Subject: Camera quadcopter for bridge and roof surveys, 500 a year

Hello,

We buy for a group of county highways departments. Their inspectors survey bridges, culvert mouths and depot roofs from ladders and hired lifts. We want to give each district a remote-controlled quadcopter with a small camera on its nose. The contract will go to tender, so a fixed price counts for more with us than the last gram. We expect 500 craft a year.

Our training and spares lists are built round craft measuring 700 mm between opposite motors, so please keep to that. Ready to fly, it must weigh under 2 kg and slide, propellers on, onto a van shelf 900 mm square with 200 mm of headroom. The camera is one we already own: 58 mm wide, 40 high, 21 deep and 75 g. Allow 100 g of payload. Our chargers take three-cell, 11.1 V lithium polymer packs.

It should hover for 12 minutes on one pack, have full lift of at least twice its weight, and hold its position by satellite. The pilot must be able to tell nose from tail at a distance. It flies only in dry weather but lives in damp stores. It lands on gravel and short grass, sometimes at 1 m/s. Inspectors do break arms, and our depots must be able to change one without soldering.

The price to us should be no more than 1,100 euros without the camera. We understand that you are a small moulding and machining shop, that the tooling money covers seven moulds at most, and that two people will assemble the craft at a bench. Please design within that.

Regards,
Purchasing, Highways Equipment Group

# The design

**What the craft has to lift**

My parts estimate is 1.7 kg, with another 0.1 kg for wire. That is 1.8 × 9.81 = 17.7 N, or 4.4 N a rotor in hover, and twice the weight asks for about 9 N a rotor at full throttle. The motors sit at a radius of 350 mm on arms at 45 degrees, so neighbouring axes are 495 mm apart.

The propeller settles the flight time. The ideal power of a rotor is T√(T/2ρA). At 4.4 N that is 22 W for a 300 mm propeller and 27 W for a 250 mm one, which would cut 14 minutes to about 12 and leave no margin. A 380 mm propeller still passes the shelf, at 875 mm, but reaches much further into the camera's picture. I take 300 mm, which sweeps a square of 795 mm.

I estimate 10.5 N at 6,500 rpm for 0.18 N m. Direct drive suits that speed, so there is no reducer. A bought 2216 outrunner of 900 rpm a volt gives 0.0106 N m an ampere, so it needs 0.18 / 0.0106 = 17 A, plus 0.5 A to turn itself, against its limit of 20 A. On a freshly charged pack it settles near 19 A and 11.5 N. That thrust passes through the shaft's clip into the lower ball bearing, a small load for one of 4 × 9 × 4 mm, with a static rating of about 225 N. Hover should take about 17 A in all, so 80% of a 5 Ah pack lasts 4 / 17 h = 14 minutes.

**Arms that stay level at this price**

Carbon tube arms would be stiff, but each needs a machined clamp at the hub and a machined motor mount: 4,000 pieces a year, which the price won't carry. One mould can make all four arms in PA6-GF30. Nylon alone is too soft, though, above all after a winter in a damp store. Even a solid beam 24 wide and 8 deep, at 5,000 MPa, would rise 12 × 295³ / (3 × 5,000 × 1,024) = 20 mm at the motor under 12 N. I want 5 mm at most.

So I bond a bought carbon tube, 7 × 7 with a 5 mm bore and 260 long, into each arm. By itself it would rise 12 × 295³ / (3 × 120,000 × 169) = 5.1 mm. With the moulded beam helping, I estimate 4 mm. The nylon then does what it's good at: posts, screw seats, motor pad and lattice in one piece.

At the hub, a flat arm on a single thin plate would bend the plate. I give each arm feet 35 mm deep and hold it between two plates. The 11.5 × 295 = 3.4 N m at the root then becomes a pull and push of about 97 N along the plates. The space between them takes the flight controller and power unit; the receiver sits just behind, between the rear arms.

The lower plate is also the wiring. It is a heavy-copper FR4 board with a fused outlet for each arm, which replaces a separate distribution harness and much bench labour. It carries about 78 A at most, through a 90 A battery plug. Its copper and fuses aren't in the model yet, and their heating must be worked out.

**Telling nose from tail, and finding north**

Colouring the arms in the mould would mean two stocks of arms. Vinyl tape does it instead: red on the front arms, white on the rear. It also covers the speed controller and leads under each arm, with a window cut for the heat sink. Lamps in the same colours sit under the motors, though only their boards are drawn so far, without LEDs.

The compass must stay away from the board's current. A turned mahogany mast, 46 mm high, puts the satellite and compass puck 84 mm above the board, and its two screws are non-magnetic stainless steel. The puck's top is at 174 mm. The propeller nuts are the highest points, at 177 mm.

**Landing**

Two identical arched struts carry two aluminium skids 230 mm apart. The front strut shares screws with the front arms. Doing the same at the rear would put that strut only about 41 mm behind the centre of mass, so I move it back to 99 mm behind, on a tail of the lower plate. That plate is 1.6 mm thick and 62 wide at its neck. In a hard tail-first landing, with 70 N on the strut, it would bend 70 × 58³ / (3 × 22,000 × 21) = 10 mm. Two 8 × 8 aluminium rails under it take the load to the arms' feet instead.

At a steady 1 m/s the rotors still carry the weight, and the craft brings 0.9 J. The front pair of legs takes about two thirds, or 0.3 J a leg. I estimate a leg at 2 N/mm, so it sees √(2 × 2 × 300) = 35 N and gives 17 mm. The pack hangs 48 mm above the ground. At the strut's screw hole the stress is 35 × 85 / 65 = 46 MPa. The hole's edge about doubles that, to near the strength of damp PA6-GF30, some 100 MPa, and one leg may touch first. So the strut isn't shown to hold: its peak stress and fatigue must be worked out, and the crown widened to suit. If the craft lands tail first and each rear leg takes as much, a rail sees about 40 MPa beside its middle screw.

The pack straps up between the rails on 6 mm foam. The struts are 4.4 mm thick, so a pack longer than the gap between them still seats. It lies a little aft to balance the camera.

**Making and joining**

Six moulds do it: arm, strut, two hands of propeller, skid bung and the camera's rubber cradle. Rails, adapters, washers and nuts are machined from bar, and the skids are bent tube. Motors, speed controllers, avionics, spars and plugs are bought.

The propeller clamps between a grooved adapter and a bullet nut. Adapters and nuts for the clockwise rotors have left-hand threads, so if a hub ever slips, its drag tightens the nut. Bores are reamed and each propeller is balanced to 1 g mm.

Each arm is built complete on the bench, with motor, speed controller and lamp. Two phase leads are crossed on the clockwise arms. All the leads on the lower plate are soldered while it is bare, then the flight controller and power unit are stuck down. An arm then drops onto the plate by two pegs, is screwed down, and plugs in for supply and lamp. Struts, rails and pack follow, then the arms' signal plugs and the receivers, and then the top plate with its mast. Motor directions are checked without propellers before the tape goes on. Skids, camera and propellers come last. To change an arm, the depot takes off the top plate, undoes the foot screws, cuts one cable tie and pulls the plugs.

**Check against the brief**

- 700 mm between opposite motors: met.
- Under 2 kg: met by estimate, 1.83 kg with the full payload; to be weighed.
- Shelf 900 mm square, 200 mm high: met, 795 and 177 mm.
- Camera and 100 g payload: the cradle and strap are sized to this camera; lift with 100 g is 42 / 17.9 = 2.3 times the weight by estimate.
- 11.1 V three-cell packs: met.
- 12 minutes' hover: 14 by estimate; to be tested.
- Lift twice the weight: 42 / 17.7 = 2.4 by estimate; to be tested.
- Position by satellite: equipment fitted; compass error to be tested at full current.
- Nose from tail: coloured tape fitted; the lamps' LEDs must still be chosen and added; distance to be tested.
- Landing at 1 m/s on gravel and short grass: 48 − 17 = 31 mm stays under the pack; strut strength open, as above; to be tested.
- Damp storage: allowed for in the arm's stiffness, but the blackened steel screws would rust and must become stainless; to be tested.
- Arm change without soldering: met, with a complete arm of the right colour and hand as the spare. On the front left arm the small remote receiver must be stuck on again.
- Seven moulds: met, with six.
- Two people at a bench: that means two craft a working day; to be tested.
- 1,100 euros: not costed; parts and labour must be priced before the tender. The moulded arms, the shared arm and strut tools and the board used as wiring all serve it.

Some weak spots stay open. One bending mode of the arm lies at an estimated 74 to 86 Hz, close to the hover speed of 70 Hz, which is why I balance the propellers so finely. The spar must still be stiffened, or the hover speed shifted, to part them. A wide lens will see the front propellers in the upper part of its picture, from about 26 degrees off its axis; I must ask the buyer whether a narrower setting will do. Each arm's plug and motor are rated at 20 A and see an estimated 19 A at full throttle, too close to call: it must be measured, and the throttle capped if need be. The pack has no cut-off and its main leads no fuse, so pulling the battery plug is the only hard disconnect; a fuse at the pack must be chosen and added before release. Nothing is sealed against rain.

design.py (build123d, millimetres) builds the pieces and their assembly, and ends with product, the parts list, where each made piece names the folder of its shop programs. Part 1 of 2:

FILE: design.py
"""Camera quadcopter, 700 mm between opposite motors. The nose points to -y."""

import functools
import math

from build123d import *


# ---- Layout
MOTOR_R = 350  # hub centre to each motor
ARM_ANGLES = (225, 315, 45, 135)  # front right, front left, rear left, rear right
BLADE_ANGLES = (-28, 45, -57, 51)
HANDS = (1, -1, 1, -1)  # 1: anticlockwise from above
BOARD_T = 1.6
BOTTOM_Z = 80  # underside of the bottom plate
POST_H = 35  # between the plates
DECK_Z = BOTTOM_Z + BOARD_T
ARM_Z = DECK_Z + POST_H
TOP_Z = ARM_Z + BOARD_T

# ---- Plates
OUTER_SCREW = (55, 12)  # along and across an arm
INNER_SCREW = (37, 8.5)
PLATE_HOLE = 2.9  # M2.5, medium fit
TOP_EDGE = (60, 15.5)  # corner of the top plate on an arm
TOP_WAIST = 47.5  # centre to the hollow sides
TOP_SLOTS = ((22.5, 7.5), (39, 4.5))  # distance from the centre, width
TOP_SLOT_L = 26
WINDOW_Y, WINDOW_L, WINDOW_W = 26, 27, 15
BOTTOM_EDGE = (62, 18)
BOTTOM_WAIST = 51
NOSE_Y, NOSE_W = -87, 46
NOTCHED_W, STRAP_PLAY = 39, 1  # the shelf between the notches for the camera's strap
TAIL_END, TAIL_W, TAIL_NECK_Y = 8, 73, 84  # behind the rear strut's screws, width there, where it widens
MAIN_PAD, MAIN_HOLE = (-40, 7), 3.2  # solder eyes for the main leads, plus toward the nose
FEED_PAD, FEED_PAD_SIZE = (54, 3.4), (7, 5)  # a pair between each arm's posts, along and across it
LAMP_FEED_PADS = ((41, -3.4), (41, -6.4))  # plus and minus for each arm's lamp, along and across it
UNIT_PADS = ((12, -39), (7, -39))  # plus and minus for the power unit
PEG, PEG_HOLE, PEG_PLAY, PEG_L, PEG_RIB = (50.6, 8.6), 2.1, 0.1, 1.4, 2.5  # two pegs locate each arm on the bottom plate

# ---- Arm: x is the distance from the hub's centre, z = 0 the top of its root
DRAFT = 1
ROOT_X, ROOT_W = 32, 25
ARM_W, ARM_W_X = 36, 62  # full width, and where it is reached
SHOULDER_X, SHOULDER_L, WAIST_X, WAIST_W = 91, 3, 235, 24
FLARE_R = 45
ARM_DEPTH, ARM_DROP, ARM_EDGE_R, ARM_HEM_R = 11, 3, 1.8, 1.2  # the top falls by ARM_DROP toward the motor
ARM_PARTING = -ARM_DEPTH / 2
ARM_WALL, ARM_DECK, ARM_RIB = 2.4, 2.6, 1.8
GUSSET_X, GUSSET_KNEE = 115, (68, -21)
FOOT_L, FOOT_LEAN = 9, 4
POST_D, BOSS_D, BOSS_H = 8.4, 7.6, 8
INSERT_D, INSERT_L, INSERT_HOLE_L = 3.5, 5, 6  # heat-set insert M2.5 for a 3.5 hole; its knurl, 3.9 across, melts into the wall and is left off
POST_CORE_D, POST_CORE_L = 3, 16
SPINE_W = 11
LATTICE_X, RIB_X, RIB_PITCH, RIB_COUNT, RIB_LEAN = 83, 102, 16.5, 14, 3  # first window, first rib
SPAR, SPAR_BORE, SPAR_X, SPAR_L, SPAR_FLOOR, SPAR_PLAY = 7, 5, 59, 260, 1, 0.25
CHANNEL_X, CHANNEL_SLANT = 93, 15  # the spar's channel is open upward from here on; before that it runs under the root's deck
SPAR_TILT = 3  # the spar slides in under that deck at this angle, and is then laid down
PAD_D, PAD_DECK = 62, 3.5
PAD_SLOT_R, PAD_SLOT_W, PAD_SLOT_FROM, PAD_SLOT_ARC = 21, 7, 38, 52
PAD_HOLE_X, PAD_HOLE_D, PAD_RELIEF_D = -18, 10, 9
SPARE_HOLE_R, SPARE_HOLE_D = 16.5, 3  # for motors on a 33 mm cross mount
PILOT_D, SMALL_HOLE = 1.7, 2.6  # for 2.2 mm thread-forming screws

# ---- Cable tie round each arm's feet, which holds the supply leads down on the plate
TIE_W, TIE_T, TIE_HEAD = 2.5, 1, (4.5, 3.8, 4)
TIE_CORNERS = ((49.3, 15.35), (60.3, 17.35))  # heel and toe of a foot

# ---- Tape wrap
WRAP_END, WRAP_T, WRAP_GAP, WRAP_R = 321, 0.3, 0.05, 1.2
WRAP_TURNS, WRAP_LAP = 24, (1, 0.2)  # each turn laps half over the last: length and height of the step
WRAP_WINDOW = (32, 19)  # cut out of its belly for the heat sink
WRAP_MOUTH = (13.5, 11)  # its open end: depth at the shoulder, and how far the edge slants back
# x, depth of the upright sides, depth of the belly, how far the belly is drawn in
WRAP_ROWS = ((SHOULDER_X, 15, 22, 3), (135, 14, 21.5, 3), (160, 13, 18, 2), (185, 11.5, 15.8, 4.5), (210, 11.2, 13.3, 7), (290, 11.2, 13.3, 7), (WRAP_END, 11.2, 13.3, 12))

# ---- Speed controller under the arm, its heat sink downward in the open air
ESC_X, ESC_SIZE = 126, (42, 22, 6)
ESC_RIBS = (1, 2)  # the ribs that it is stuck to
ESC_FEED_Y, ESC_SIGNAL_Y, ESC_PHASE_PITCH = 3, 8, 6
SINK_SIZE, SINK_BASE, FIN_T, FINS = (30, 17, 4.5), 1, 1, 6
BULLET_X, BULLET_D, BULLET_L, BULLET_PITCH = 175, 4.4, 16, 5

# ---- Lamp under each pad
LAMP_D, LAMP_DROP, LAMP_SCREW_R, LAMP_BOSS_D = 32, 9, 12, 5
LAMP_PAD = (-13, 3.8)

# ---- Motor, a bought 2216 outrunner: z = 0 on the pad
MOTOR_D, MOTOR_H = 28, 30
MOUNT_CROSS, MOUNT_TURN = (16, 19), 45  # four M3 on the usual cross of 22 mm stators
MOUNT_SCREW, MOUNT_HOLE = 3, 3.4
FLANGE_T, FLANGE_CHAMFER = 5, 1.2
NOTCH_R, NOTCH_W = 11, 6.5  # air and lead ways in the base
LEAD_IN = 0.3
SHAFT_D, BEARING_D, BEARING_W, BEARING_INNER, BEARING_LAND, BEARING_PLAY = 4, 9, 4, 5.6, 7.6, 0.02  # ball bearing 684
TUBE_D, STATOR_SEAT_D = 11, 12.4
STATOR_D, STATOR_L, STATOR_Z, TEETH = 22, 16, 8, 12
YOKE_D, TOOTH_W, TOOTH_TIP, SLOT_MOUTH, COIL_END = 13.6, 1.8, 0.7, 1.4, 2.2
POLES, AIR_GAP, MAGNET_ARC, CLAW = 14, 0.3, 20, (1.1, 2)  # claws on the cap space the magnets
RING_Z, RING_TOP, RING_BORE = 5.5, 27.5, 26
CAP_T, CAP_CHAMFER, CAP_RECESS_D = 3.2, 1.2, 23.4
CAP_BOSS_D, CAP_BOSS_H = 7, 3  # centres the adapter
VENT_R, VENT_W, VENT_ARC = 10.3, 2.5, 44
SHIM_T, END_PLAY, SHAFT_TAIL = 0.5, 0.05, 2.4  # the motor's maker picks the shims to give this play
CLIP_GROOVE, CLIP_D, CLIP_T = 3.2, 7, 0.6  # DIN 6799
CAP_UNDER = MOTOR_H - CAP_T
TUBE_TOP = CAP_UNDER - SHIM_T
BEARING_ZS = (0, TUBE_TOP - BEARING_W)
CLIP_Z = BEARING_ZS[0] - SHIM_T - END_PLAY - CLIP_T
SHAFT_TOP = MOTOR_H + CAP_BOSS_H
SPIGOT_Z = STATOR_Z + STATOR_L
MOUNT_HOLES = tuple((Rot(0, 0, MOUNT_TURN + 90 * k) * Pos(MOUNT_CROSS[k % 2] / 2, 0)).position for k in range(4))

# ---- Propeller adapter, washer and nut
ADAPTER_D, ADAPTER_H, ADAPTER_FLOOR = 18, 6.5, 3
PILOT_DEPTH, PILOT_PLAY = 3.5, 0.04
ADAPTER_PCD, ADAPTER_SCREW, ADAPTER_HOLE, ADAPTER_SINK = 12.5, 2, 2.4, 4.3
KNURL_R, KNURL_DEPTH, KNURL_PITCH, KNURL_COUNT = 5.2, 0.3, 10, 5  # radial grooves between the screws grip the hub
STUD_D, STUD_PITCH, STUD_L, STUD_THREAD, STUD_CHAMFER = 6, 1, 19, 11, 0.7  # M6, left-handed on the clockwise rotors
WASHER_D, WASHER_T, WASHER_BORE, WASHER_CHAMFER = 15, 1.5, 6.2, 0.7
NUT_D, NUT_H, NUT_SKIRT, NUT_TIP_R = 12, 16.5, 2, 2.5
NUT_THREAD, NUT_DRILL, TOMMY_D, TOMMY_Z = 10, 12, 2.5, 12
SEAT_Z = MOTOR_H + ADAPTER_H

# ---- Propeller of the 12 x 4.5 inch class: z = 0 on its seat
PROP_D, PROP_PITCH, PROP_HUB_D, PROP_HUB_H, BLADE_Z = 300, 114, 14, 9, 5
PROP_BORE, BORE_CHAMFER = 6.03, 0.6  # a stock oversize reamer, since the stud keeps the size of its M6 thread
BLADE_ROOT_SLOPE, BLADE_TWIST_X = 0.68, 22
BLADE_ROOT_X, BLADE_CAMBER = 4, 0.055  # the mean line's rise, as a share of the chord
BLADE_LAND = 0.8  # blunt edges, so that the mould fills
# radius, chord in plan, lead of its middle, thickness
BLADE_ROWS = ((0, 9, 0, 4.4), (12, 9.5, 1, 4.4), (25, 12.5, 2, 3.6), (50, 21, 1, 3), (80, 26.5, 0, 2.6), (110, 23.5, 0, 2.2), (133, 16, -0.5, 1.7), (PROP_D / 2, 9, -1, 1.3))

# ---- Landing gear
STRUT_T, STRUT_FLAT, STRUT_R, STRUT_DRAFT = 4.4, 72, 78, 0.6
STRUT_W, STRUT_FOOT_W = 24, 12  # widest at the crown, where it is bent most and drilled
EYE_D, EYE_L, EYE_PLAY = 14, 18, 0.25
GRUB_D, GRUB_L, GRUB_LEAN = 2.5, 3, 35  # set screws M2.5, leaning outward
GRUB_INSERT_L, GRUB_INSERT_R = 3, 7.2  # their heat-set inserts: length, and from the skid's axis to their face
TRACK, SKID_D, SKID_WALL = 230, 8, 1
SKID_REAR, SKID_STRAIGHT, SKID_BEND_R, SKID_BEND, SKID_TOE = 176, 260, 50, 28, 22
COLLAR_D, COLLAR_L, COLLAR_GRIP = 16, 16, 0.4
BUNG_STEM, BUNG_HEAD, BUNG_GRIP = 8, 4, 0.3
SKID_Z = COLLAR_D / 2
STRUT_SCREW_X = (OUTER_SCREW[0] - OUTER_SCREW[1]) * math.sqrt(0.5)
STRUT_YS = (-(OUTER_SCREW[0] + OUTER_SCREW[1]) * math.sqrt(0.5), 105)  # the front strut shares two arm screws
WASHER_M25_T, LOCK_NUT_H = 0.5, 3.8
RAIL_W, RAIL_H, RAIL_END, RAIL_PLAY = 8, 8, 5, 0.2  # two rails carry the rear strut's load to the arms' feet
RAIL_BOSS_L, RAIL_RELIEF = 8, 2  # a rail touches the plate only under the rear arm's foot
RAIL_YS = (STRUT_YS[0], -STRUT_YS[0], STRUT_YS[1])  # its three screws

# ---- Mast and satellite puck
MAST_H, MAST_FOOT_D, MAST_WAIST_D, MAST_HEAD_D = 46, 29, 24, 30
MAST_FOOT_H, MAST_WAIST_Z, MAST_HEAD_Z, MAST_EDGE_R = 2, 17, 30, 3
MAST_SCREW_X, MAST_PILOT, MAST_PILOT_L, MAST_HOLE = 5.5, 2.2, 14, 3.2
PUCK_D, PUCK_H, PUCK_RIM_Z, PUCK_WALL, PUCK_NUB = 46, 9, 3, 1, (5, 7)
PUCK_PAD_D, PUCK_PAD_T = 24, 1
PUCK_Z = TOP_Z + MAST_H + PUCK_PAD_T

# ---- Camera, of Hero3 size
CAMERA_W, CAMERA_D, CAMERA_H, CAMERA_R, CAMERA_FACE_T = 58, 21, 40, 3, 3
LENS_D, LENS_L, LENS_AT = 23, 8, (14.5, 28)
DISPLAY_SIZE, DISPLAY_AT, BUTTON_D, BUTTON_AT = (13, 15), (-16, 27), 10, (-17, 10)
CAMERA_PAD_T, CAMERA_STRAP_W, CAMERA_STRAP_Y = 5, 14, -71
LIP_T, LIP_H = 3, 3  # the pad's lips, before and behind the camera
PAD_POCKET, PAD_POCKETS = (6, 15, 3), 4  # they soften it
PAD_STUD_X, PAD_STUD_D, PAD_STUD_L = 12, 4, 1.5  # its two studs in the shelf
CAMERA_Y = NOSE_Y + LIP_T
STRAP_T = 1

VOLTS, CHARGED_VOLTS = 11.1, 12.6  # three cells
FULL_AMPS, LOADED_VOLTS = 19, 11.5  # a motor at full throttle, on a charged pack
LAMP_AMPS = 0.12
BATTERY_SIZE, BATTERY_Y, BATTERY_R = (47, 132, 26), 28, 3
BATTERY_PAD_W, BATTERY_PAD_L, BATTERY_PAD_T, FOAM_R = 40, 120, 6, 2  # thicker than the struts, so that packs of any length seat on it
STRAP_W, STRAP_YS, STRAP_SLOT = 12, (-4, 64), (2.5, 14)
STRIP = (24, 6, 2)  # adhesive foam strip
UNIT_Z = DECK_Z + STRIP[2]
CONTROLLER_SIZE, CONTROLLER_LID, CASE_WALL = (32.5, 45.5, 18.5), 3.5, 1.2
PIN_PITCH, PLUG_T, PLUG_L, PORT_DEPTH, PORT_PITCH, PORT_Z = 2.54, 2.5, 14, 8, 3.4, 6  # servo plugs
PLUG_GRIP = 0.04
UPPER_PORT = (6.5, 12.5)
POWER_UNIT_SIZE, POWER_UNIT_X = (27.5, 39.5, 10), 33
RECEIVER_SIZE, RECEIVER_Y = (43, 25, 14), 64
STATUS_SIZE = (24, 7, 24)
STATUS_AT = (-13, RECEIVER_Y + (RECEIVER_SIZE[1] + STATUS_SIZE[1]) / 2 + STRIP[2])  # braced against the receiver's back
REMOTE_SIZE, REMOTE_AT, AERIAL_D, AERIAL_L, AERIAL_X = (26, 7, 20), (74, -17), 3.4, 35, -9
REMOTE_PLUG, REMOTE_PORT_X, REMOTE_PORT_DEPTH = (3.5, 6, 7), 16, 4  # JST ZH, three pins at 1.5

# Keyed two-pole plugs: thickness, width and length of each half, then the pins' diameter, pitch and length
MAIN_PLUG, MAIN_PLUG_AT, MAIN_PLUG_LEAN = (10, 21, 15, 4.5, 11, 10), (-80, 4, 64), -50  # XT90, behind the front right arm
FEED_PLUG, FEED_PLUG_AT, FEED_PLUG_LEAN = (5.2, 10.2, 10, 2, 5, 5), (85, 0, -22), 62  # XT30, under each arm's root
LAMP_PLUG, LAMP_PLUG_AT = (3.5, 6, 8, 0.7, 2.5, 5), (82, -10, -14)  # JST RCY, beside it

UP = (Align.CENTER, Align.CENTER, Align.MIN)
DOWN = (Align.CENTER, Align.CENTER, Align.MAX)


def along_arm(angle, x, y):
    """A point in an arm's own directions, in the plates' coordinates."""
    at = (Rot(0, 0, angle) * Pos(x, y)).position
    return at.X, at.Y


def arm_screws(pair):
    return [along_arm(angle, pair[0], side * pair[1]) for angle in ARM_ANGLES for side in (-1, 1)]


def blend(rows, x):
    """The row at x, on curves that pass through the given rows without overshooting them."""
    rates = [[(v - u) / (b[0] - a[0]) for u, v in zip(a, b)] for a, b in zip(rows, rows[1:])]
    slopes = [rates[0], *([2 * p * q / (p + q) if p * q > 0 else 0 for p, q in zip(a, b)] for a, b in zip(rates, rates[1:])), rates[-1]]
    k = max(i for i in range(len(rows) - 1) if rows[i][0] <= x or i == 0)
    step = rows[k + 1][0] - rows[k][0]
    t = (x - rows[k][0]) / step
    return [(1 + 2 * t) * (1 - t) ** 2 * a + t * (1 - t) ** 2 * step * p + t * t * (3 - 2 * t) * b + t * t * (t - 1) * step * q
            for a, b, p, q in zip(rows[k], rows[k + 1], slopes[k], slopes[k + 1])][1:]


def lean(height, angle=DRAFT):
    return height * math.tan(math.radians(angle))


def drafted(sketch, z0, z1, angle=DRAFT):
    """The sketch laid at z0 and extruded up or down to z1, narrowing by the draft."""
    way = (0, 0, math.copysign(1, z1 - z0))
    bodies = [Solid.extrude(Pos(0, 0, z0) * face, (0, 0, z1 - z0)) for face in sketch.faces()]
    return [body.draft([f for f in body.faces() if abs(f.normal_at().Z) < 0.5], Plane((0, 0, z0), z_dir=way), angle) for body in bodies]


def rims(part, z, d):
    """The round edges of diameter d at height z."""
    return [e for e in part.edges().filter_by(GeomType.CIRCLE) if abs(e.arc_center.Z - z) < 1e-4 and abs(2 * e.radius - d) < 1e-4]


# ================================================================ Plates


def make_top_plate():
    with BuildPart() as plate:
        with BuildSketch() as outline:
            with BuildLine():
                for angle in ARM_ANGLES:
                    corner = along_arm(angle, *TOP_EDGE)
                    Line(along_arm(angle, TOP_EDGE[0], -TOP_EDGE[1]), corner)
                    ThreePointArc(corner, along_arm(angle + 45, TOP_WAIST, 0), along_arm(angle + 90, TOP_EDGE[0], -TOP_EDGE[1]))
            make_face()
            fillet(outline.vertices(), 1.5)
            for x, width in TOP_SLOTS:
                with Locations((x, 0), (-x, 0)):
                    RectangleRounded(width, TOP_SLOT_L, 1.5, mode=Mode.SUBTRACT)
            with Locations((0, WINDOW_Y), (0, -WINDOW_Y)):
                RectangleRounded(WINDOW_L, WINDOW_W, 6, mode=Mode.SUBTRACT)
        extrude(amount=BOARD_T)
        with Locations(*arm_screws(OUTER_SCREW), *arm_screws(INNER_SCREW)):
            Hole(PLATE_HOLE / 2)
        with Locations((MAST_SCREW_X, 0), (-MAST_SCREW_X, 0)):
            Hole(MAST_HOLE / 2)
    return plate.part


def make_bottom_plate():
    """Distribution board, with a shelf for the camera in front and a tail for the rear strut."""
    near, far = along_arm(45, *BOTTOM_EDGE)
    tail, notch = STRUT_YS[1] + TAIL_END, [CAMERA_STRAP_Y + way * (CAMERA_STRAP_W + STRAP_PLAY) / 2 for way in (-1, 1)]
    with BuildPart() as plate:
        with BuildSketch() as outline:
            with BuildLine():
                Polyline((0, NOSE_Y), (NOSE_W / 2, NOSE_Y), (NOSE_W / 2, notch[0]), (NOTCHED_W / 2, notch[0]), (NOTCHED_W / 2, notch[1]), (near, -far), (far, -near))
                ThreePointArc((far, -near), (BOTTOM_WAIST, 0), (far, near))
                Polyline((far, near), (near, far), (near, TAIL_NECK_Y), (TAIL_W / 2, STRUT_YS[1] - TAIL_END), (TAIL_W / 2, tail), (0, tail))
                mirror(about=Plane.YZ)
            make_face()
            fillet([v for v in outline.vertices() if abs(v.X) > 1], 1.5)
            with Locations(*[(side * (BATTERY_SIZE[0] + STRAP_T) / 2, y) for y in STRAP_YS for side in (-1, 1)]):
                RectangleRounded(*STRAP_SLOT, 1, mode=Mode.SUBTRACT)
        extrude(amount=BOARD_T)
        with Locations(*arm_screws(OUTER_SCREW), (STRUT_SCREW_X, STRUT_YS[1]), (-STRUT_SCREW_X, STRUT_YS[1])):
            Hole(PLATE_HOLE / 2)
        with Locations(*arm_screws(PEG)):
            Hole(PEG_HOLE / 2)
        with Locations(*[(side * PAD_STUD_X, CAMERA_Y + CAMERA_D / 2) for side in (-1, 1)]):
            Hole(PAD_STUD_D / 2)
        with Locations(MAIN_PAD, (MAIN_PAD[0], -MAIN_PAD[1])):
            Hole(MAIN_HOLE / 2)
    return plate.part


def make_lamp():
    with BuildPart() as board:
        Cylinder(LAMP_D / 2, BOARD_T, align=UP)
        with Locations((0, LAMP_SCREW_R), (0, -LAMP_SCREW_R)):
            Hole(SMALL_HOLE / 2)
    return board.part


def make_red_lamp():
    return make_lamp()


def make_white_lamp():
    return make_lamp()


# ================================================================ Arm

FLARE_X = MOTOR_R - math.sqrt((PAD_D / 2 + FLARE_R) ** 2 - (WAIST_W / 2 + FLARE_R) ** 2)


def arc_radius(length, rise):
    """Of an arc that starts level and rises by rise over length."""
    return (length ** 2 + rise ** 2) / (2 * rise)


def sag(run, length, rise):
    """How far that arc has risen after run."""
    r = arc_radius(length, rise)
    return r - math.sqrt(r * r - run * run)


def arm_half(x):
    """Half the beam's width at x."""
    if x > FLARE_X:
        return WAIST_W / 2 + sag(x - FLARE_X, FLARE_R, FLARE_R)
    return WAIST_W / 2 + sag(min(max(WAIST_X - x, 0), WAIST_X - SHOULDER_X), WAIST_X - SHOULDER_X, (ARM_W - WAIST_W) / 2)


def arm_top(x):
    """Height of the beam's top at x: two arcs, from the root's level down to the pad's."""
    half = (WAIST_X - SHOULDER_X) / 2
    run = min(max(x - SHOULDER_X, 0), 2 * half)
    return -sag(run, half, ARM_DROP / 2) if run < half else sag(2 * half - run, half, ARM_DROP / 2) - ARM_DROP


def arm_plan(inset=0):
    share = PAD_D / 2 / (PAD_D / 2 + FLARE_R)
    onto_pad = (MOTOR_R + (FLARE_X - MOTOR_R) * share, (WAIST_W / 2 + FLARE_R) * share)
    shoulder = (SHOULDER_X + SHOULDER_L, arm_half(SHOULDER_X + SHOULDER_L))
    with BuildSketch() as plan:
        with BuildLine():
            taper = TangentArc((WAIST_X, WAIST_W / 2), shoulder, tangent=(-1, 0))
            way = taper % 1
            turn = (ARM_W / 2 - shoulder[1]) / (1 + way.X)
            crown = JernArc(shoulder, way, turn, math.degrees(math.asin(way.Y)))
            Polyline((ROOT_X, 0), (ROOT_X, ROOT_W / 2), (ARM_W_X, ARM_W / 2), crown @ 1)
            Line((WAIST_X, WAIST_W / 2), (FLARE_X, WAIST_W / 2))
            TangentArc((FLARE_X, WAIST_W / 2), onto_pad, tangent=(1, 0))
            TangentArc((MOTOR_R + PAD_D / 2, 0), onto_pad, tangent=(0, 1))
            mirror(about=Plane.XZ)
        make_face()
        fillet([v for v in plan.vertices() if v.X < ROOT_X + 1 and abs(v.Y) > 1], 4)
        fillet([v for v in plan.vertices() if abs(v.X - ARM_W_X) < 0.01], 20)
        if inset:
            offset(amount=-inset)
    return plan.sketch


def arm_side():
    middle = ((SHOULDER_X + WAIST_X) / 2, -ARM_DROP / 2)
    heel, toe, tip = OUTER_SCREW[0] - FOOT_L / 2, OUTER_SCREW[0] + FOOT_L / 2, MOTOR_R + PAD_D
    with BuildSketch(Plane.XZ) as side:
        with BuildLine():
            Polyline((toe, -POST_H), (heel, -POST_H), (heel - FOOT_LEAN, -ARM_DEPTH), (0, -ARM_DEPTH), (0, 0), (SHOULDER_X, 0))
            TangentArc((SHOULDER_X, 0), middle, tangent=(1, 0))
            TangentArc((WAIST_X, -ARM_DROP), middle, tangent=(-1, 0))
            Polyline((WAIST_X, -ARM_DROP), (tip, -ARM_DROP), (tip, -ARM_DEPTH), (GUSSET_X, -ARM_DEPTH))
            gusset = TangentArc((GUSSET_X, -ARM_DEPTH), GUSSET_KNEE, tangent=(-1, 0))
            TangentArc(GUSSET_KNEE, (toe, -POST_H), tangent=gusset % 1)
        make_face()
    return side.sketch


def arm_windows():
    """The lattice between spine and side walls, and the openings of the motor pad."""
    ribs = [(LATTICE_X - ARM_RIB / 2, 0)] + [(RIB_X + k * RIB_PITCH, 0 if k in (*ESC_RIBS, RIB_COUNT - 1) else RIB_LEAN * (-1) ** k) for k in range(RIB_COUNT)]
    with BuildSketch() as windows:
        for (x0, lean0), (x1, lean1) in zip(ribs, ribs[1:]):
            a, b = x0 + math.hypot(ARM_RIB, lean0 / 2) / 2, x1 - math.hypot(ARM_RIB, lean1 / 2) / 2
            wall = ARM_WALL + (lean(POST_H) if a < GUSSET_X else 0)  # the gussets' draft thickens the walls above them
            Polygon((a - lean0, SPINE_W / 2), (b - lean1, SPINE_W / 2), (b + lean1, arm_half(b + lean1) - wall), (a + lean0, arm_half(a + lean0) - wall), align=None)
        fillet(windows.vertices(), 0.8)
        with Locations((MOTOR_R, 0)):
            SlotArc(Edge.make_circle(PAD_SLOT_R, start_angle=PAD_SLOT_FROM, end_angle=PAD_SLOT_FROM + PAD_SLOT_ARC), PAD_SLOT_W)
        mirror(about=Plane.XZ)
    return windows.sketch


def root_pockets():
    """The root is cored from below, between two ribs that continue the spine and one that ties the posts."""
    with BuildSketch() as pockets:
        add(arm_plan(ARM_WALL + lean(POST_H - ARM_DEPTH)))
        with Locations((LATTICE_X - ARM_RIB, 0)):
            Rectangle(MOTOR_R, PAD_D, align=(Align.MIN, Align.CENTER), mode=Mode.SUBTRACT)
        with Locations((OUTER_SCREW[0], 0)):
            Rectangle(ARM_RIB, PAD_D, mode=Mode.SUBTRACT)
            Rectangle(MOTOR_R, SPINE_W, align=(Align.MIN, Align.CENTER), mode=Mode.SUBTRACT)
    return pockets.sketch


def spar_channel():
    """Its two lengths, which meet on a slanted face: one is cored from below as far as the posts, the other from above as far as the pad."""
    start, end = OUTER_SCREW[0] + ARM_RIB / 2, SPAR_X + SPAR_L + 0.5
    meeting = Plane(Pos(CHANNEL_X, 0, 0) * Rot(0, 90 - CHANNEL_SLANT, 0))
    lengths = []
    for mouth, floor, keep in ((-ARM_DEPTH, -ARM_DECK, Keep.BOTTOM), (0, SPAR_FLOOR - ARM_DEPTH, Keep.TOP)):
        flare = lean(abs(mouth - floor))
        with BuildSketch() as channel:
            with Locations((start, 0)):
                Rectangle(end + flare - start, SPAR + SPAR_PLAY + 2 * flare, align=(Align.MIN, Align.CENTER))
        lengths.append(drafted(channel.sketch, mouth, floor)[0].split(meeting, keep))
    return lengths


def pad_pocket():
    with BuildSketch() as pocket:
        add(arm_plan(ARM_WALL))
        with Locations((RIB_X + (RIB_COUNT - 1) * RIB_PITCH + ARM_RIB / 2, 0)):
            Rectangle(MOTOR_R, PAD_D, align=(Align.MAX, Align.CENTER), mode=Mode.SUBTRACT)
        with Locations((SPAR_X + SPAR_L + ARM_WALL, 0)):
            Rectangle(MOTOR_R, SPINE_W, align=(Align.MAX, Align.CENTER), mode=Mode.SUBTRACT)
    return pocket.sketch


@functools.cache
def make_arm():
    plan, side, windows, pockets, pad, channel = arm_plan(), arm_side(), arm_windows(), root_pockets(), pad_pocket(), spar_channel()
    vault = arm_plan(ARM_WALL).split(Plane.YZ.offset(GUSSET_X + 1), Keep.BOTTOM)
    posts = [(OUTER_SCREW[0], way * OUTER_SCREW[1]) for way in (-1, 1)]
    pegs = [(PEG[0], way * PEG[1]) for way in (-1, 1)]
    bosses = [(INNER_SCREW[0], way * INNER_SCREW[1]) for way in (-1, 1)]
    lamp_screws = [(MOTOR_R, way * LAMP_SCREW_R) for way in (-1, 1)]
    with BuildPart() as arm:
        # beam, drafted both ways from the parting
        add(drafted(plan, ARM_PARTING, 1) + drafted(plan, ARM_PARTING, -POST_H - 1))
        extrude(side, amount=PAD_D, both=True, mode=Mode.INTERSECT)
        deck = [f for f in arm.faces() if f.normal_at().Z > 0.9]
        fillet([e for f in deck for e in f.edges() if sum(e in g.edges() for g in deck) == 1], ARM_EDGE_R)
        keel = [f for f in arm.faces() if f.normal_at().Z < -0.1 and f.center().X > OUTER_SCREW[0] + FOOT_L / 2]
        fillet([e for f in keel for e in f.edges() if abs((e % 0.5).X) > 0.01 or e.center().X > MOTOR_R], ARM_HEM_R)
        # hollow root between the two gussets, and the underside of the pad
        add(drafted(vault, -POST_H, -ARM_DEPTH), mode=Mode.SUBTRACT)
        add(drafted(pockets, -ARM_DEPTH, -ARM_DECK), mode=Mode.SUBTRACT)
        add(drafted(pad, -ARM_DEPTH, -ARM_DROP - PAD_DECK), mode=Mode.SUBTRACT)
        # posts and bosses
        with Locations(Pos(0, 0, -ARM_DECK)), Locations(*posts):
            Cone(POST_D / 2 - lean(POST_H, DRAFT / 2 + 0.1), POST_D / 2, POST_H - ARM_DECK, align=DOWN)
        with Locations(Pos(0, 0, -ARM_DECK)), Locations(*bosses):
            Cone(BOSS_D / 2 - lean(BOSS_H), BOSS_D / 2, BOSS_H - ARM_DECK, align=DOWN)
        with Locations(Pos(0, 0, -ARM_DROP - PAD_DECK)), Locations(*lamp_screws):
            Cone(LAMP_BOSS_D / 2, LAMP_BOSS_D / 2 + lean(PAD_DECK), LAMP_DROP - ARM_DROP - PAD_DECK, align=DOWN)
        # a rib on each post carries a locating peg
        with BuildSketch(mode=Mode.PRIVATE) as ribs:
            for post, peg in zip(posts, pegs):
                SlotCenterPoint((Vector(post) + Vector(peg)) / 2, peg, PEG_RIB)
        add(drafted(ribs.sketch, -POST_H, -ARM_DECK, -DRAFT / 2))
        with Locations(Pos(0, 0, -POST_H)), Locations(*pegs):
            Cylinder((PEG_HOLE - PEG_PLAY) / 2, PEG_L, align=DOWN)
        chamfer(rims(arm, -POST_H - PEG_L, PEG_HOLE - PEG_PLAY), LEAD_IN)
        # lattice and pad slots
        add(drafted(windows, 0, ARM_PARTING) + drafted(windows, -ARM_DEPTH, ARM_PARTING), mode=Mode.SUBTRACT)
        # channel for the spar
        add(channel, mode=Mode.SUBTRACT)
        # insert seats; the posts are cored from both ends
        with Locations(*posts, *bosses):
            Cylinder(INSERT_D / 2, INSERT_HOLE_L, align=DOWN, mode=Mode.SUBTRACT)
        for end in (Pos(0, 0, 0), Pos(0, 0, -POST_H) * Rot(180, 0, 0)):
            with Locations(end), Locations(*posts):
                Cylinder(INSERT_D / 2, INSERT_HOLE_L, align=DOWN, mode=Mode.SUBTRACT)
                Cone(POST_CORE_D / 2 - lean(POST_CORE_L), POST_CORE_D / 2, POST_CORE_L, align=DOWN, mode=Mode.SUBTRACT)
        chamfer(rims(arm, 0, INSERT_D) + rims(arm, -POST_H, INSERT_D), LEAD_IN)
        # motor and lamp holes
        with Locations((MOTOR_R, 0)), Locations(*MOUNT_HOLES):
            Hole(MOUNT_HOLE / 2)
        with Locations((MOTOR_R, 0)), PolarLocations(SPARE_HOLE_R, 2, 180 - MOUNT_TURN, 180):
            Hole(SPARE_HOLE_D / 2)
        for x, d in ((0, PAD_RELIEF_D), (PAD_HOLE_X, PAD_HOLE_D)):
            with Locations((MOTOR_R + x, 0, -ARM_DROP)):
                Cone(d / 2, d / 2 + lean(PAD_DECK), -ARM_PARTING - ARM_DROP, align=DOWN, mode=Mode.SUBTRACT)
                Cylinder(d / 2, PAD_DECK, align=DOWN, mode=Mode.SUBTRACT)
        with Locations(*lamp_screws):
            Hole(PILOT_D / 2)
    return arm.part


def make_spar():
    with BuildPart() as spar:
        with BuildSketch(Plane.YZ):
            RectangleRounded(SPAR, SPAR, 0.4)
            Circle(SPAR_BORE / 2, mode=Mode.SUBTRACT)
        extrude(amount=SPAR_L)
    return spar.part


def make_cable_tie():
    heel, toe = TIE_CORNERS
    with BuildPart() as tie:
        with BuildSketch() as band:
            Polygon(toe, heel, (heel[0], -heel[1]), (toe[0], -toe[1]), align=None)
            fillet(band.vertices().group_by(Axis.X)[-1], ARM_HEM_R)
            inside = band.face()
            offset(amount=TIE_T)
            add(inside, mode=Mode.SUBTRACT)
        extrude(amount=TIE_W / 2, both=True)
        with Locations(Pos((heel[0] + toe[0]) / 2, (heel[1] + toe[1] + TIE_T) / 2) * Rot(0, 0, math.degrees(math.atan2(toe[1] - heel[1], toe[0] - heel[0])))):
            Box(*TIE_HEAD, align=(Align.CENTER, Align.MIN, Align.CENTER))
    return tie.part


def wrap_section(x, out):
    knee, belly, tuck = blend(WRAP_ROWS, x)
    half, top = arm_half(x) + WRAP_GAP, arm_top(x) + WRAP_GAP
    with BuildSketch(Plane.YZ.offset(x)) as section:
        Polygon((half, top), (-half, top), (-half, -knee), (tuck - half, -belly), (half - tuck, -belly), (half, -knee), align=None)
        fillet(section.vertices(), WRAP_R)
        if out:
            offset(amount=out)
    return section.sketch


@functools.cache
def make_wrap():
    """Tape wound round the beam, the speed controller and the leads."""
    stations = [SHOULDER_X + (WRAP_END - SHOULDER_X) * k / WRAP_TURNS for k in range(WRAP_TURNS + 1)]
    laps = [edge for x in stations[1:-1] for edge in ((x, WRAP_T), (x + WRAP_LAP[0], WRAP_T + WRAP_LAP[1]))]
    outside = [wrap_section(x, out) for x, out in ((SHOULDER_X, WRAP_T), *laps, (WRAP_END, WRAP_T))]
    inside = [wrap_section(x, 0) for x in stations]
    with BuildPart() as wrap:
        loft(outside, ruled=True)
        loft(inside, ruled=True, mode=Mode.SUBTRACT)
        with BuildSketch(Plane.XY.offset(-ARM_DEPTH)):  # window for the heat sink
            with Locations((ESC_X, 0)):
                RectangleRounded(*WRAP_WINDOW, 1)
        extrude(amount=-POST_H, mode=Mode.SUBTRACT)
        with BuildSketch(Plane.XZ):  # the open end, where the leads go in
            with Locations((SHOULDER_X, -WRAP_MOUTH[0])):
                Polygon((-1, 1), (-1, -WRAP_MOUTH[1]), (WRAP_MOUTH[1] + 3, -WRAP_MOUTH[1]), align=None)
        extrude(amount=ARM_W, both=True, mode=Mode.SUBTRACT)
    return wrap.part


def make_red_wrap():
    return make_wrap()


def make_white_wrap():
    return make_wrap()


def make_speed_controller():
    """Its board in a shrink sleeve; z = 0 is its back."""
    with BuildPart() as controller:
        Box(*ESC_SIZE, align=DOWN)
        fillet(controller.edges(), 1.5)
    return controller.part


def make_heat_sink():
    length, width, height = SINK_SIZE
    with BuildPart() as sink:
        with Locations((0, 0, -ESC_SIZE[2])):
            Box(length, width, SINK_BASE, align=DOWN)
            with GridLocations(0, (width - FIN_T) / (FINS - 1), 1, FINS):
                Box(length, FIN_T, height, align=DOWN)
    return sink.part


# ================================================================ Motor


def make_motor_base():
    with BuildPart() as base:
        Cylinder(MOTOR_D / 2, FLANGE_T, align=UP)
        Cylinder(STATOR_SEAT_D / 2, STATOR_Z, align=UP)
        Cylinder(TUBE_D / 2, TUBE_TOP, align=UP)
        Hole(BEARING_LAND / 2)
        with Locations(*[(0, 0, z) for z in BEARING_ZS]):
            Cylinder(BEARING_D / 2, BEARING_W, align=UP, mode=Mode.SUBTRACT)
        chamfer(rims(base, 0, MOTOR_D), FLANGE_CHAMFER)
        chamfer(rims(base, 0, BEARING_D) + rims(base, TUBE_TOP, BEARING_D) + rims(base, TUBE_TOP, TUBE_D), LEAD_IN)
        with BuildSketch():
            with PolarLocations(NOTCH_R + NOTCH_W / 2, 4):
                SlotCenterToCenter(NOTCH_W, NOTCH_W)
        extrude(amount=FLANGE_T, mode=Mode.SUBTRACT)
        with Locations(*MOUNT_HOLES):
            Cylinder(MOUNT_SCREW / 2, FLANGE_T, align=UP, mode=Mode.SUBTRACT)  # M3
    return base.part


def make_stator_stack():
    with BuildPart() as stack:
        with BuildSketch():
            Circle(STATOR_D / 2)
            Circle(STATOR_D / 2 - TOOTH_TIP, mode=Mode.SUBTRACT)
            with PolarLocations(STATOR_D / 2, TEETH, 180 / TEETH):
                Rectangle(4 * TOOTH_TIP, SLOT_MOUTH, mode=Mode.SUBTRACT)
            with PolarLocations(0, TEETH):
                Rectangle((STATOR_D - TOOTH_TIP) / 2, TOOTH_W, align=(Align.MIN, Align.CENTER))
            Circle(YOKE_D / 2)
            Circle(TUBE_D / 2, mode=Mode.SUBTRACT)
        extrude(amount=STATOR_L)
        chamfer(rims(stack, 0, TUBE_D), LEAD_IN)
    return stack.part


def make_stator_winding():
    """Twelve coils, joined below by the ring of their connections."""
    inner, outer = YOKE_D / 2 + 0.1, STATOR_D / 2 - TOOTH_TIP - 0.4
    spread = 180 / TEETH - 1
    with BuildPart(mode=Mode.PRIVATE) as coil:
        with BuildSketch(Plane.XY.offset(-COIL_END)):
            Polygon((inner, -lean(inner, spread)), (outer, -lean(outer, spread)), (outer, lean(outer, spread)), (inner, lean(inner, spread)), align=None)
        extrude(amount=STATOR_L + 2 * COIL_END)
        fillet([e for e in coil.edges() if abs((e % 0.5).X) > 0.5], 1.3)
        Box(STATOR_D, TOOTH_W, STATOR_L, align=UP, mode=Mode.SUBTRACT)
    with BuildPart() as winding:
        with PolarLocations(0, TEETH):
            add(coil.part)
        with BuildSketch(Plane.XY.offset(-COIL_END - 0.3)):
            Circle(outer - 0.5)
            Circle(inner + 0.8, mode=Mode.SUBTRACT)
        extrude(amount=0.8)
    return winding.part


def make_bearing_inner_ring():
    with BuildPart() as ring:
        Cylinder(BEARING_INNER / 2, BEARING_W, align=UP)
        Hole(SHAFT_D / 2)
    return ring.part


def make_bearing_outer_ring():
    with BuildPart() as ring:
        Cylinder(BEARING_D / 2, BEARING_W, align=UP)
        chamfer(ring.edges().filter_by(GeomType.CIRCLE), 0.2)
        Hole(BEARING_INNER / 2 + BEARING_PLAY)
        with Locations((0, 0, 0), (0, 0, BEARING_W)):
            Cylinder(BEARING_LAND / 2, 0.6, mode=Mode.SUBTRACT)  # the shields lie below the faces
    return ring.part


def make_shim():
    with BuildPart() as shim:
        Cylinder(BEARING_INNER / 2, SHIM_T, align=UP)
        Hole(SHAFT_D / 2 + 0.03)
    return shim.part


def make_shaft():
    with BuildPart() as shaft:
        with Locations((0, 0, -SHAFT_TAIL)):
            Cylinder(SHAFT_D / 2, SHAFT_TOP + SHAFT_TAIL, align=UP)
        chamfer(shaft.edges().filter_by(GeomType.CIRCLE), LEAD_IN)
        with BuildSketch(Plane.XY.offset(CLIP_Z)):
            Circle(SHAFT_D)
            Circle(CLIP_GROOVE / 2, mode=Mode.SUBTRACT)
        extrude(amount=CLIP_T + END_PLAY, mode=Mode.SUBTRACT)
    return shaft.part


def make_clip():
    with BuildPart() as clip:
        with BuildSketch():
            Circle(CLIP_D / 2)
            Circle(CLIP_GROOVE / 2, mode=Mode.SUBTRACT)
            Rectangle(CLIP_D, 0.85 * CLIP_GROOVE, align=(Align.MIN, Align.CENTER), mode=Mode.SUBTRACT)
        extrude(amount=CLIP_T)
    return clip.part


def make_bell_cap():
    with BuildPart() as cap:
        with Locations((0, 0, RING_TOP)):
            Cylinder(MOTOR_D / 2, MOTOR_H - RING_TOP, align=UP)
            Cylinder(CAP_BOSS_D / 2 - PILOT_PLAY / 2, SHAFT_TOP - RING_TOP, align=UP)
            Cylinder(RING_BORE / 2, RING_TOP - SPIGOT_Z, align=DOWN)
        with Locations((0, 0, CAP_UNDER)):
            Cylinder(CAP_RECESS_D / 2, CAP_UNDER - SPIGOT_Z, align=DOWN, mode=Mode.SUBTRACT)
        Cylinder(SHAFT_D / 2, SHAFT_TOP, align=UP, mode=Mode.SUBTRACT)
        chamfer(rims(cap, MOTOR_H, MOTOR_D), CAP_CHAMFER)
        chamfer(rims(cap, SHAFT_TOP, CAP_BOSS_D - PILOT_PLAY), LEAD_IN)
        with BuildSketch(Plane.XY.offset(SPIGOT_Z)):  # a claw in each gap between the magnets
            with PolarLocations(RING_BORE / 2, POLES, (MAGNET_ARC + 360 / POLES) / 2):
                Rectangle((RING_BORE - CAP_RECESS_D) / 2, CLAW[0], align=(Align.MAX, Align.CENTER))
            Circle(RING_BORE / 2, mode=Mode.INTERSECT)
        extrude(amount=-CLAW[1])
        with BuildSketch(Plane.XY.offset(CAP_UNDER)):
            with PolarLocations(0, 4):
                SlotArc(Edge.make_circle(VENT_R, start_angle=-VENT_ARC / 2, end_angle=VENT_ARC / 2), VENT_W)
            with PolarLocations(ADAPTER_PCD / 2, 4, 45):
                Circle(ADAPTER_SCREW / 2)  # M2
        extrude(amount=CAP_T, mode=Mode.SUBTRACT)
    return cap.part


def make_flux_ring():
    with BuildPart() as ring:
        with BuildSketch(Plane.XY.offset(RING_Z)):
            Circle(MOTOR_D / 2)
            Circle(RING_BORE / 2, mode=Mode.SUBTRACT)
        extrude(amount=RING_TOP - RING_Z)
        chamfer(rims(ring, RING_TOP, RING_BORE) + rims(ring, RING_TOP, MOTOR_D) + rims(ring, RING_Z, MOTOR_D), LEAD_IN)
    return ring.part


def make_magnet():
    with BuildPart() as magnet:
        with BuildSketch(Plane.XZ):
            with Locations((STATOR_D / 2 + AIR_GAP, 0)):
                Rectangle((RING_BORE - STATOR_D) / 2 - AIR_GAP, STATOR_L, align=(Align.MIN, Align.MIN))
        revolve(axis=Axis.Z, revolution_arc=MAGNET_ARC)
    return magnet.part


KNURL_ANGLES = [90 * quarter + (k - (KNURL_COUNT - 1) / 2) * KNURL_PITCH for quarter in range(4) for k in range(KNURL_COUNT)]


def make_adapter():
    """The hub is round on the stud: if it ever slips on the knurl, its drag screws the handed nut tighter."""
    with BuildPart(mode=Mode.PRIVATE) as groove:
        with BuildSketch(Plane.YZ):
            Polygon((0, 0), (2 * KNURL_DEPTH, 2 * KNURL_DEPTH), (-2 * KNURL_DEPTH, 2 * KNURL_DEPTH), align=None)
        extrude(amount=ADAPTER_D / 2)
        Cone(0, 2 * KNURL_DEPTH, 2 * KNURL_DEPTH, align=UP, rotation=(0, 0, 90))
    with BuildPart() as adapter:
        Cylinder(ADAPTER_D / 2, ADAPTER_H, align=UP)
        Cylinder(STUD_D / 2, ADAPTER_H + STUD_L, align=UP)
        Cylinder(CAP_BOSS_D / 2, PILOT_DEPTH, align=UP, mode=Mode.SUBTRACT)
        chamfer(rims(adapter, ADAPTER_H + STUD_L, STUD_D), STUD_CHAMFER)
        chamfer(rims(adapter, ADAPTER_H, ADAPTER_D) + rims(adapter, 0, CAP_BOSS_D), LEAD_IN)
        with Locations((0, 0, ADAPTER_H)), PolarLocations(ADAPTER_PCD / 2, 4, 45):
            CounterBoreHole(ADAPTER_HOLE / 2, ADAPTER_SINK / 2, ADAPTER_H - ADAPTER_FLOOR)
        with Locations(*[Rot(0, 0, angle) * Pos(KNURL_R, 0, ADAPTER_H - KNURL_DEPTH) for angle in KNURL_ANGLES]):
            add(groove.part, mode=Mode.SUBTRACT)
    return adapter.part


def make_left_hand_adapter():
    return make_adapter()


def make_prop_washer():
    with BuildPart() as washer:
        Cylinder(WASHER_D / 2, WASHER_T, align=UP)
        Hole(WASHER_BORE / 2)
        chamfer(rims(washer, WASHER_T, WASHER_D), WASHER_CHAMFER)
    return washer.part


def nut_flank():
    """The nut's flank is one arc from the skirt into the ball at its tip: the arc's radius, and where the two meet."""
    rise, half = NUT_H - NUT_TIP_R - NUT_SKIRT, NUT_D / 2
    r = (rise ** 2 + half ** 2 - NUT_TIP_R ** 2) / (2 * (half - NUT_TIP_R))
    return r, (NUT_TIP_R * (r - half) / (r - NUT_TIP_R), NUT_SKIRT + rise * r / (r - NUT_TIP_R))


def make_bullet_nut():
    meet = nut_flank()[1]
    with BuildPart() as nut:
        with BuildSketch(Plane.XZ):
            with BuildLine():
                Polyline((0, NUT_H), (0, 0), (NUT_D / 2, 0), (NUT_D / 2, NUT_SKIRT))
                TangentArc((NUT_D / 2, NUT_SKIRT), meet, tangent=(0, 1))
                TangentArc((0, NUT_H), meet, tangent=(1, 0))
            make_face()
        revolve(axis=Axis.Z)
        Cylinder(STUD_D / 2, NUT_THREAD, align=UP, mode=Mode.SUBTRACT)  # M6
        Cylinder((STUD_D - STUD_PITCH) / 2, NUT_DRILL, align=UP, mode=Mode.SUBTRACT)
        with Locations((0, 0, NUT_DRILL)):
            Cone((STUD_D - STUD_PITCH) / 2, 0, lean((STUD_D - STUD_PITCH) / 2, 20), align=UP, mode=Mode.SUBTRACT)
        with Locations(Plane.XZ * Pos(0, TOMMY_Z)):
            Cylinder(TOMMY_D / 2, NUT_D, mode=Mode.SUBTRACT)  # for the tommy bar
    return nut.part


def make_left_hand_nut():
    return make_bullet_nut()


# ================================================================ Propeller

BLADE_STATIONS = [PROP_D / 2 * k / 24 for k in range(25)]


def mean_line(x, hand, t):
    """The point (y, z) of the blade's mean line at radius x, a share t of the way from the leading to the trailing edge."""
    chord, lead, _ = blend(BLADE_ROWS, x)
    grown = math.sin(math.pi / 2 * min(x / BLADE_TWIST_X, 1))
    slope = min(BLADE_ROOT_SLOPE * grown, PROP_PITCH / (2 * math.pi * x)) if x else 0
    ahead = (0.5 - t) * chord
    return hand * (lead + ahead), BLADE_Z + slope * ahead + 4 * t * (1 - t) * BLADE_CAMBER * grown * chord


def blade_section(x, hand):
    """A cambered aerofoil, its thickness laid evenly about the mean line, with a narrow land at both edges."""
    thick = blend(BLADE_ROWS, x)[2]
    point = lambda t, up: Vector(mean_line(x, hand, t)) + Vector(0, up)
    shape = ((0, 0), (0.06, 0.5), (0.18, 0.87), (0.35, 1), (0.55, 0.82), (0.78, 0.42), (1, 0))
    with BuildSketch(Plane.YZ.offset(x)) as section:
        with BuildLine():
            for way in (1, -1):
                Spline(*[point(t, way * (BLADE_LAND + full * (thick - BLADE_LAND)) / 2) for t, full in shape])
            for t in (0, 1):
                Line(point(t, BLADE_LAND / 2), point(t, -BLADE_LAND / 2))
        make_face()
    return section.sketch


@functools.cache
def make_propeller(hand, bored=True):
    # Each is balanced on a mandrel in its reamed bore, to 1 g mm, by sanding the heavier blade's back; that is left out of its steps
    sections = [blade_section(x, hand) for x in (BLADE_ROOT_X, *BLADE_STATIONS[2:])]
    with BuildPart() as propeller:
        blade = loft(sections)
        add(blade, rotation=(0, 0, 180))
        with Locations((0, 0, BLADE_Z)):
            Cone(PROP_HUB_D / 2, PROP_HUB_D / 2 - lean(PROP_HUB_H - BLADE_Z), PROP_HUB_H - BLADE_Z, align=UP)
            Cone(PROP_HUB_D / 2 - lean(BLADE_Z), PROP_HUB_D / 2, BLADE_Z, align=DOWN)
        if bored:
            Hole(PROP_BORE / 2)
            chamfer(rims(propeller, 0, PROP_BORE), BORE_CHAMFER)
    return propeller.part


def make_ccw_propeller():
    return make_propeller(1)


def make_cw_propeller():
    return make_propeller(-1)


# ================================================================ Landing gear

EYE_DROP = BOTTOM_Z - SKID_Z
GRUB_SEATS = [Pos(side * TRACK / 2, -EYE_DROP) * Rot(0, 0, -side * GRUB_LEAN) * Rot(-90, 0, 0) for side in (-1, 1)]

def make_strut(drilled=True):
    """An arch with an eye at each foot, lying flat as in its mould; y = 0 is the face under the plate."""
    outer, inner = STRUT_R + STRUT_T / 2, STRUT_R - STRUT_T / 2
    foot = lambda r: (STRUT_FLAT / 2 + math.sqrt(r * r - (outer - EYE_DROP - SKID_D / 2) ** 2), SKID_D / 2 - EYE_DROP)
    bore = SKID_D + EYE_PLAY
    with BuildPart() as strut:
        with BuildSketch(mode=Mode.PRIVATE) as arch:
            with BuildLine():
                for r in (outer, inner):
                    Line((0, r - outer), (STRUT_FLAT / 2, r - outer))
                    TangentArc((STRUT_FLAT / 2, r - outer), foot(r), tangent=(1, 0))
                Line(foot(outer), foot(inner))
                mirror(about=Plane.YZ)
            make_face()
        add(drafted(arch.sketch, 0, STRUT_W / 2, STRUT_DRAFT))
        with BuildSketch(Plane.XZ):  # the legs narrow toward the feet
            Polygon((STRUT_FLAT / 2, STRUT_W / 2), (TRACK / 2 + EYE_D / 2, STRUT_FOOT_W / 2), (TRACK / 2 + EYE_D / 2, STRUT_W), (STRUT_FLAT / 2, STRUT_W), align=None)
            mirror(about=Plane.YZ)
        extrude(amount=TRACK, both=True, mode=Mode.SUBTRACT)
        with Locations((TRACK / 2, -EYE_DROP), (-TRACK / 2, -EYE_DROP)):
            Cone(EYE_D / 2, EYE_D / 2 - lean(EYE_L / 2), EYE_L / 2, align=UP)
            Cone(bore / 2, bore / 2 + lean(EYE_L / 2, STRUT_DRAFT), EYE_L / 2, align=UP, mode=Mode.SUBTRACT)
        chamfer(rims(strut, EYE_L / 2, bore + 2 * lean(EYE_L / 2, STRUT_DRAFT)), 0.5)
        mirror(about=Plane.XY)
        if drilled:
            with Locations(Plane.XZ), Locations((STRUT_SCREW_X, 0), (-STRUT_SCREW_X, 0)):
                Hole(PLATE_HOLE / 2)
            with Locations(*GRUB_SEATS):
                Cylinder(INSERT_D / 2, EYE_D / 2 + 0.5, align=UP, mode=Mode.SUBTRACT)
    return strut.part


def make_rail():
    """Lies along y under both struts, which sit in its rebates; z = 0 under the plate."""
    front, boss, rear = RAIL_YS
    with BuildPart() as rail:
        with Locations((0, (front + rear) / 2)):
            Box(RAIL_W, rear - front + 2 * RAIL_END, RAIL_H, align=DOWN)
        with BuildSketch():
            Rectangle(RAIL_W, TRACK)
            with Locations((0, boss)):
                Rectangle(RAIL_W, RAIL_BOSS_L, mode=Mode.SUBTRACT)
        extrude(amount=-RAIL_RELIEF, mode=Mode.SUBTRACT)
        with Locations((0, front), (0, rear)):
            Box(RAIL_W, STRUT_W + 2 * RAIL_PLAY, STRUT_T, align=DOWN, mode=Mode.SUBTRACT)
        with Locations(*[(0, y) for y in RAIL_YS]):
            Hole(PLATE_HOLE / 2)
    return rail.part


SKID_TIP = Pos(0, -SKID_STRAIGHT, SKID_BEND_R) * Rot(-SKID_BEND, 0, 0) * Pos(0, -SKID_TOE, -SKID_BEND_R) * Rot(90, 0, 0)


def make_skid():
    with BuildPart() as skid:
        with BuildSketch(Plane.XZ) as tube:
            Circle(SKID_D / 2)
            Circle(SKID_D / 2 - SKID_WALL, mode=Mode.SUBTRACT)
        extrude(amount=SKID_STRAIGHT)
        revolve(Pos(0, -SKID_STRAIGHT, 0) * tube.sketch, Axis((0, -SKID_STRAIGHT, SKID_BEND_R), (-1, 0, 0)), SKID_BEND)
        with BuildSketch(Plane(SKID_TIP)):
            Circle(SKID_D / 2)
            Circle(SKID_D / 2 - SKID_WALL, mode=Mode.SUBTRACT)
        extrude(amount=-SKID_TOE)
    return skid.part


def make_skid_collar():
    with BuildPart() as collar:
        Cylinder(COLLAR_D / 2, COLLAR_L)
        Hole((SKID_D - COLLAR_GRIP) / 2)
    return collar.part


def make_skid_bung():
    stem = SKID_D - 2 * SKID_WALL + BUNG_GRIP
    with BuildPart() as bung:
        Cone(SKID_D / 2, SKID_D / 2 - lean(BUNG_HEAD, 3), BUNG_HEAD, align=UP)
        fillet(bung.edges().group_by(Axis.Z)[-1], 2.8)
        Cylinder(stem / 2, BUNG_STEM, align=DOWN)
        chamfer(rims(bung, -BUNG_STEM, stem), 0.6)
        with Locations((0, 0, -BUNG_STEM)):
            Cone(1.5, 1.2, BUNG_STEM + 1, align=UP, mode=Mode.SUBTRACT)
    return bung.part


# ================================================================ Mast and puck

MAST_NECK_Z = (MAST_WAIST_Z + MAST_HEAD_Z) / 2
MAST_NECK_R = (MAST_WAIST_D + MAST_HEAD_D) / 4


def make_mast():
    with BuildPart() as mast:
        with BuildSketch(Plane.XZ) as profile:
            with BuildLine():
                Polyline((MAST_FOOT_D / 2, MAST_FOOT_H), (MAST_FOOT_D / 2, 0), (0, 0), (0, MAST_H), (MAST_HEAD_D / 2, MAST_H), (MAST_HEAD_D / 2, MAST_HEAD_Z))
                TangentArc((MAST_HEAD_D / 2, MAST_HEAD_Z), (MAST_NECK_R, MAST_NECK_Z), tangent=(0, -1))
                TangentArc((MAST_WAIST_D / 2, MAST_WAIST_Z), (MAST_NECK_R, MAST_NECK_Z), tangent=(0, 1))
                TangentArc((MAST_WAIST_D / 2, MAST_WAIST_Z), (MAST_FOOT_D / 2, MAST_FOOT_H), tangent=(0, -1))
            make_face()
            fillet(profile.vertices().group_by(Axis.Y)[-1].sort_by(Axis.X)[-1], MAST_EDGE_R)
        revolve(axis=Axis.Z)
        with Locations((MAST_SCREW_X, 0), (-MAST_SCREW_X, 0)):
            Cylinder(MAST_PILOT / 2, MAST_PILOT_L, align=UP, mode=Mode.SUBTRACT)
    return mast.part


def make_puck_pad():
    with BuildPart() as pad:
        Cylinder(PUCK_PAD_D / 2, PUCK_PAD_T, align=UP)
    return pad.part


def make_puck_base():
    with BuildPart() as base:
        Cylinder(PUCK_D / 2, PUCK_RIM_Z, align=UP)
        fillet(rims(base, 0, PUCK_D), PUCK_RIM_Z - 0.5)
        offset(amount=-PUCK_WALL, openings=base.faces().sort_by(Axis.Z)[-1])
        with Locations(Pos(0, PUCK_D / 2 - PUCK_WALL, PUCK_RIM_Z) * Rot(-90, 0, 0)):
            Cylinder(PUCK_NUB[0] / 2, PUCK_NUB[1], mode=Mode.SUBTRACT)
    return base.part


def make_puck_dome():
    with BuildPart() as dome:
        for wall, mode in ((0, Mode.ADD), (PUCK_WALL, Mode.SUBTRACT)):
            with BuildSketch(Plane.XZ):
                with Locations((0, PUCK_RIM_Z)):
                    Ellipse(PUCK_D / 2 - wall, PUCK_H - PUCK_RIM_Z - wall)
                    Rectangle(PUCK_D, PUCK_H, align=(Align.MIN, Align.MIN), mode=Mode.INTERSECT)
            revolve(axis=Axis.Z, mode=mode)
        with Locations(Pos(0, PUCK_D / 2 - 2.5 * PUCK_WALL, PUCK_RIM_Z) * Rot(-90, 0, 0)):
            Cone(PUCK_NUB[0] / 2, PUCK_NUB[0] / 2 - 0.4, PUCK_NUB[1] + 2.5 * PUCK_WALL, align=UP)  # strain relief
    return dome.part


def make_puck_board():
    """Satellite receiver and compass, with the ceramic patch aerial on top."""
    with BuildPart() as board:
        with Locations((0, 0, PUCK_WALL)):
            Box(16, 12, 1.5, align=UP)
        with Locations((0, 0, PUCK_WALL + 1.5)):
            Cylinder(PUCK_D / 2 - 3.5, 1, align=UP)
            Box(22, 22, 4, align=UP)
            with Locations((0, -15)):
                Box(3, 3, 2, align=UP)
    return board.part


# ================================================================ Camera: z = 0 under it, y = 0 at its face


def camera_outline():
    with BuildSketch(Plane.XZ) as outline:
        RectangleRounded(CAMERA_W, CAMERA_H, CAMERA_R, align=(Align.CENTER, Align.MIN))
    return outline.sketch


def make_camera_body():
    outline = camera_outline()
    with BuildPart() as body:
        extrude(Pos(0, CAMERA_FACE_T, 0) * outline, amount=CAMERA_D - CAMERA_FACE_T, dir=(0, 1, 0))
        fillet(body.faces().sort_by(Axis.Y)[-1].edges(), 1)
        with BuildSketch(Plane.XZ.offset(-CAMERA_D)):  # seam of the battery door
            with Locations((-6, CAMERA_H / 2)):
                RectangleRounded(38, 32, 2)
                RectangleRounded(37, 31, 1.5, mode=Mode.SUBTRACT)
        extrude(amount=0.4, mode=Mode.SUBTRACT)
    return body.part


def make_camera_face():
    outline = camera_outline()
    with BuildPart() as face:
        extrude(outline, amount=CAMERA_FACE_T, dir=(0, 1, 0))
        fillet(face.faces().sort_by(Axis.Y)[0].edges(), 1)
        with BuildSketch(Plane.XZ):
            with Locations(DISPLAY_AT):
                RectangleRounded(*DISPLAY_SIZE, 1)
            with Locations(BUTTON_AT):  # mode button and two pilot lights
                Circle(BUTTON_D / 2 + 0.5)
                Circle(BUTTON_D / 2, mode=Mode.SUBTRACT)
                with Locations((-BUTTON_D / 2 - 3, 0)), GridLocations(0, 4, 1, 2):
                    Circle(1)
        extrude(amount=-1, mode=Mode.SUBTRACT)
    return face.part


def make_camera_lens():
    with BuildPart() as lens:
        with Locations(Plane.XZ * Pos(*LENS_AT)):
            Cylinder(LENS_D / 2 - 0.5, LENS_L, align=UP)
            chamfer(lens.faces().sort_by(Axis.Y)[0].edges(), 1)
            with Locations((0, 0, LENS_L)):
                Cylinder(LENS_D / 2 - 3.5, 2, align=DOWN, mode=Mode.SUBTRACT)
            with Locations((0, 0, LENS_L - 2)):
                Sphere(LENS_L, arc_size1=52, align=UP)
    return lens.part


def make_camera_display():
    with BuildPart() as display:
        with BuildSketch(Plane.XZ.offset(-1)):
            with Locations(DISPLAY_AT):
                RectangleRounded(*DISPLAY_SIZE, 1)
        extrude(amount=0.8)
    return display.part


def make_camera_pad():
    """A rubber cradle: its lips keep the camera from sliding out of the strap. z = 0 on the shelf, y = 0 under the camera's middle."""
    with BuildPart() as pad:
        with BuildSketch():
            RectangleRounded(NOSE_W, CAMERA_D + 2 * LIP_T, 1.5)
            with Locations(*[(side * NOSE_W / 2, CAMERA_STRAP_Y - CAMERA_Y - CAMERA_D / 2) for side in (-1, 1)]):
                RectangleRounded(NOSE_W - NOTCHED_W, CAMERA_STRAP_W + STRAP_PLAY, 0.5, mode=Mode.SUBTRACT)
        extrude(amount=CAMERA_PAD_T + LIP_H)
        with Locations((0, 0, CAMERA_PAD_T)):
            Box(CAMERA_W, CAMERA_D, LIP_H, align=UP, mode=Mode.SUBTRACT)
        chamfer([e for e in pad.edges().group_by(Axis.Z)[-1] if abs(abs(e.center().Y) - CAMERA_D / 2) < 0.01], 0.8)
        with BuildSketch(Plane.XY.offset(CAMERA_PAD_T)):
            with GridLocations(PAD_POCKET[0] + LIP_T, 0, PAD_POCKETS, 1):
                RectangleRounded(*PAD_POCKET[:2], 1)
        extrude(amount=-PAD_POCKET[2], mode=Mode.SUBTRACT)
        with Locations((PAD_STUD_X, 0), (-PAD_STUD_X, 0)):
            Cylinder(PAD_STUD_D / 2, PAD_STUD_L, align=DOWN)
        chamfer(rims(pad, -PAD_STUD_L, PAD_STUD_D), LEAD_IN)
    return pad.part
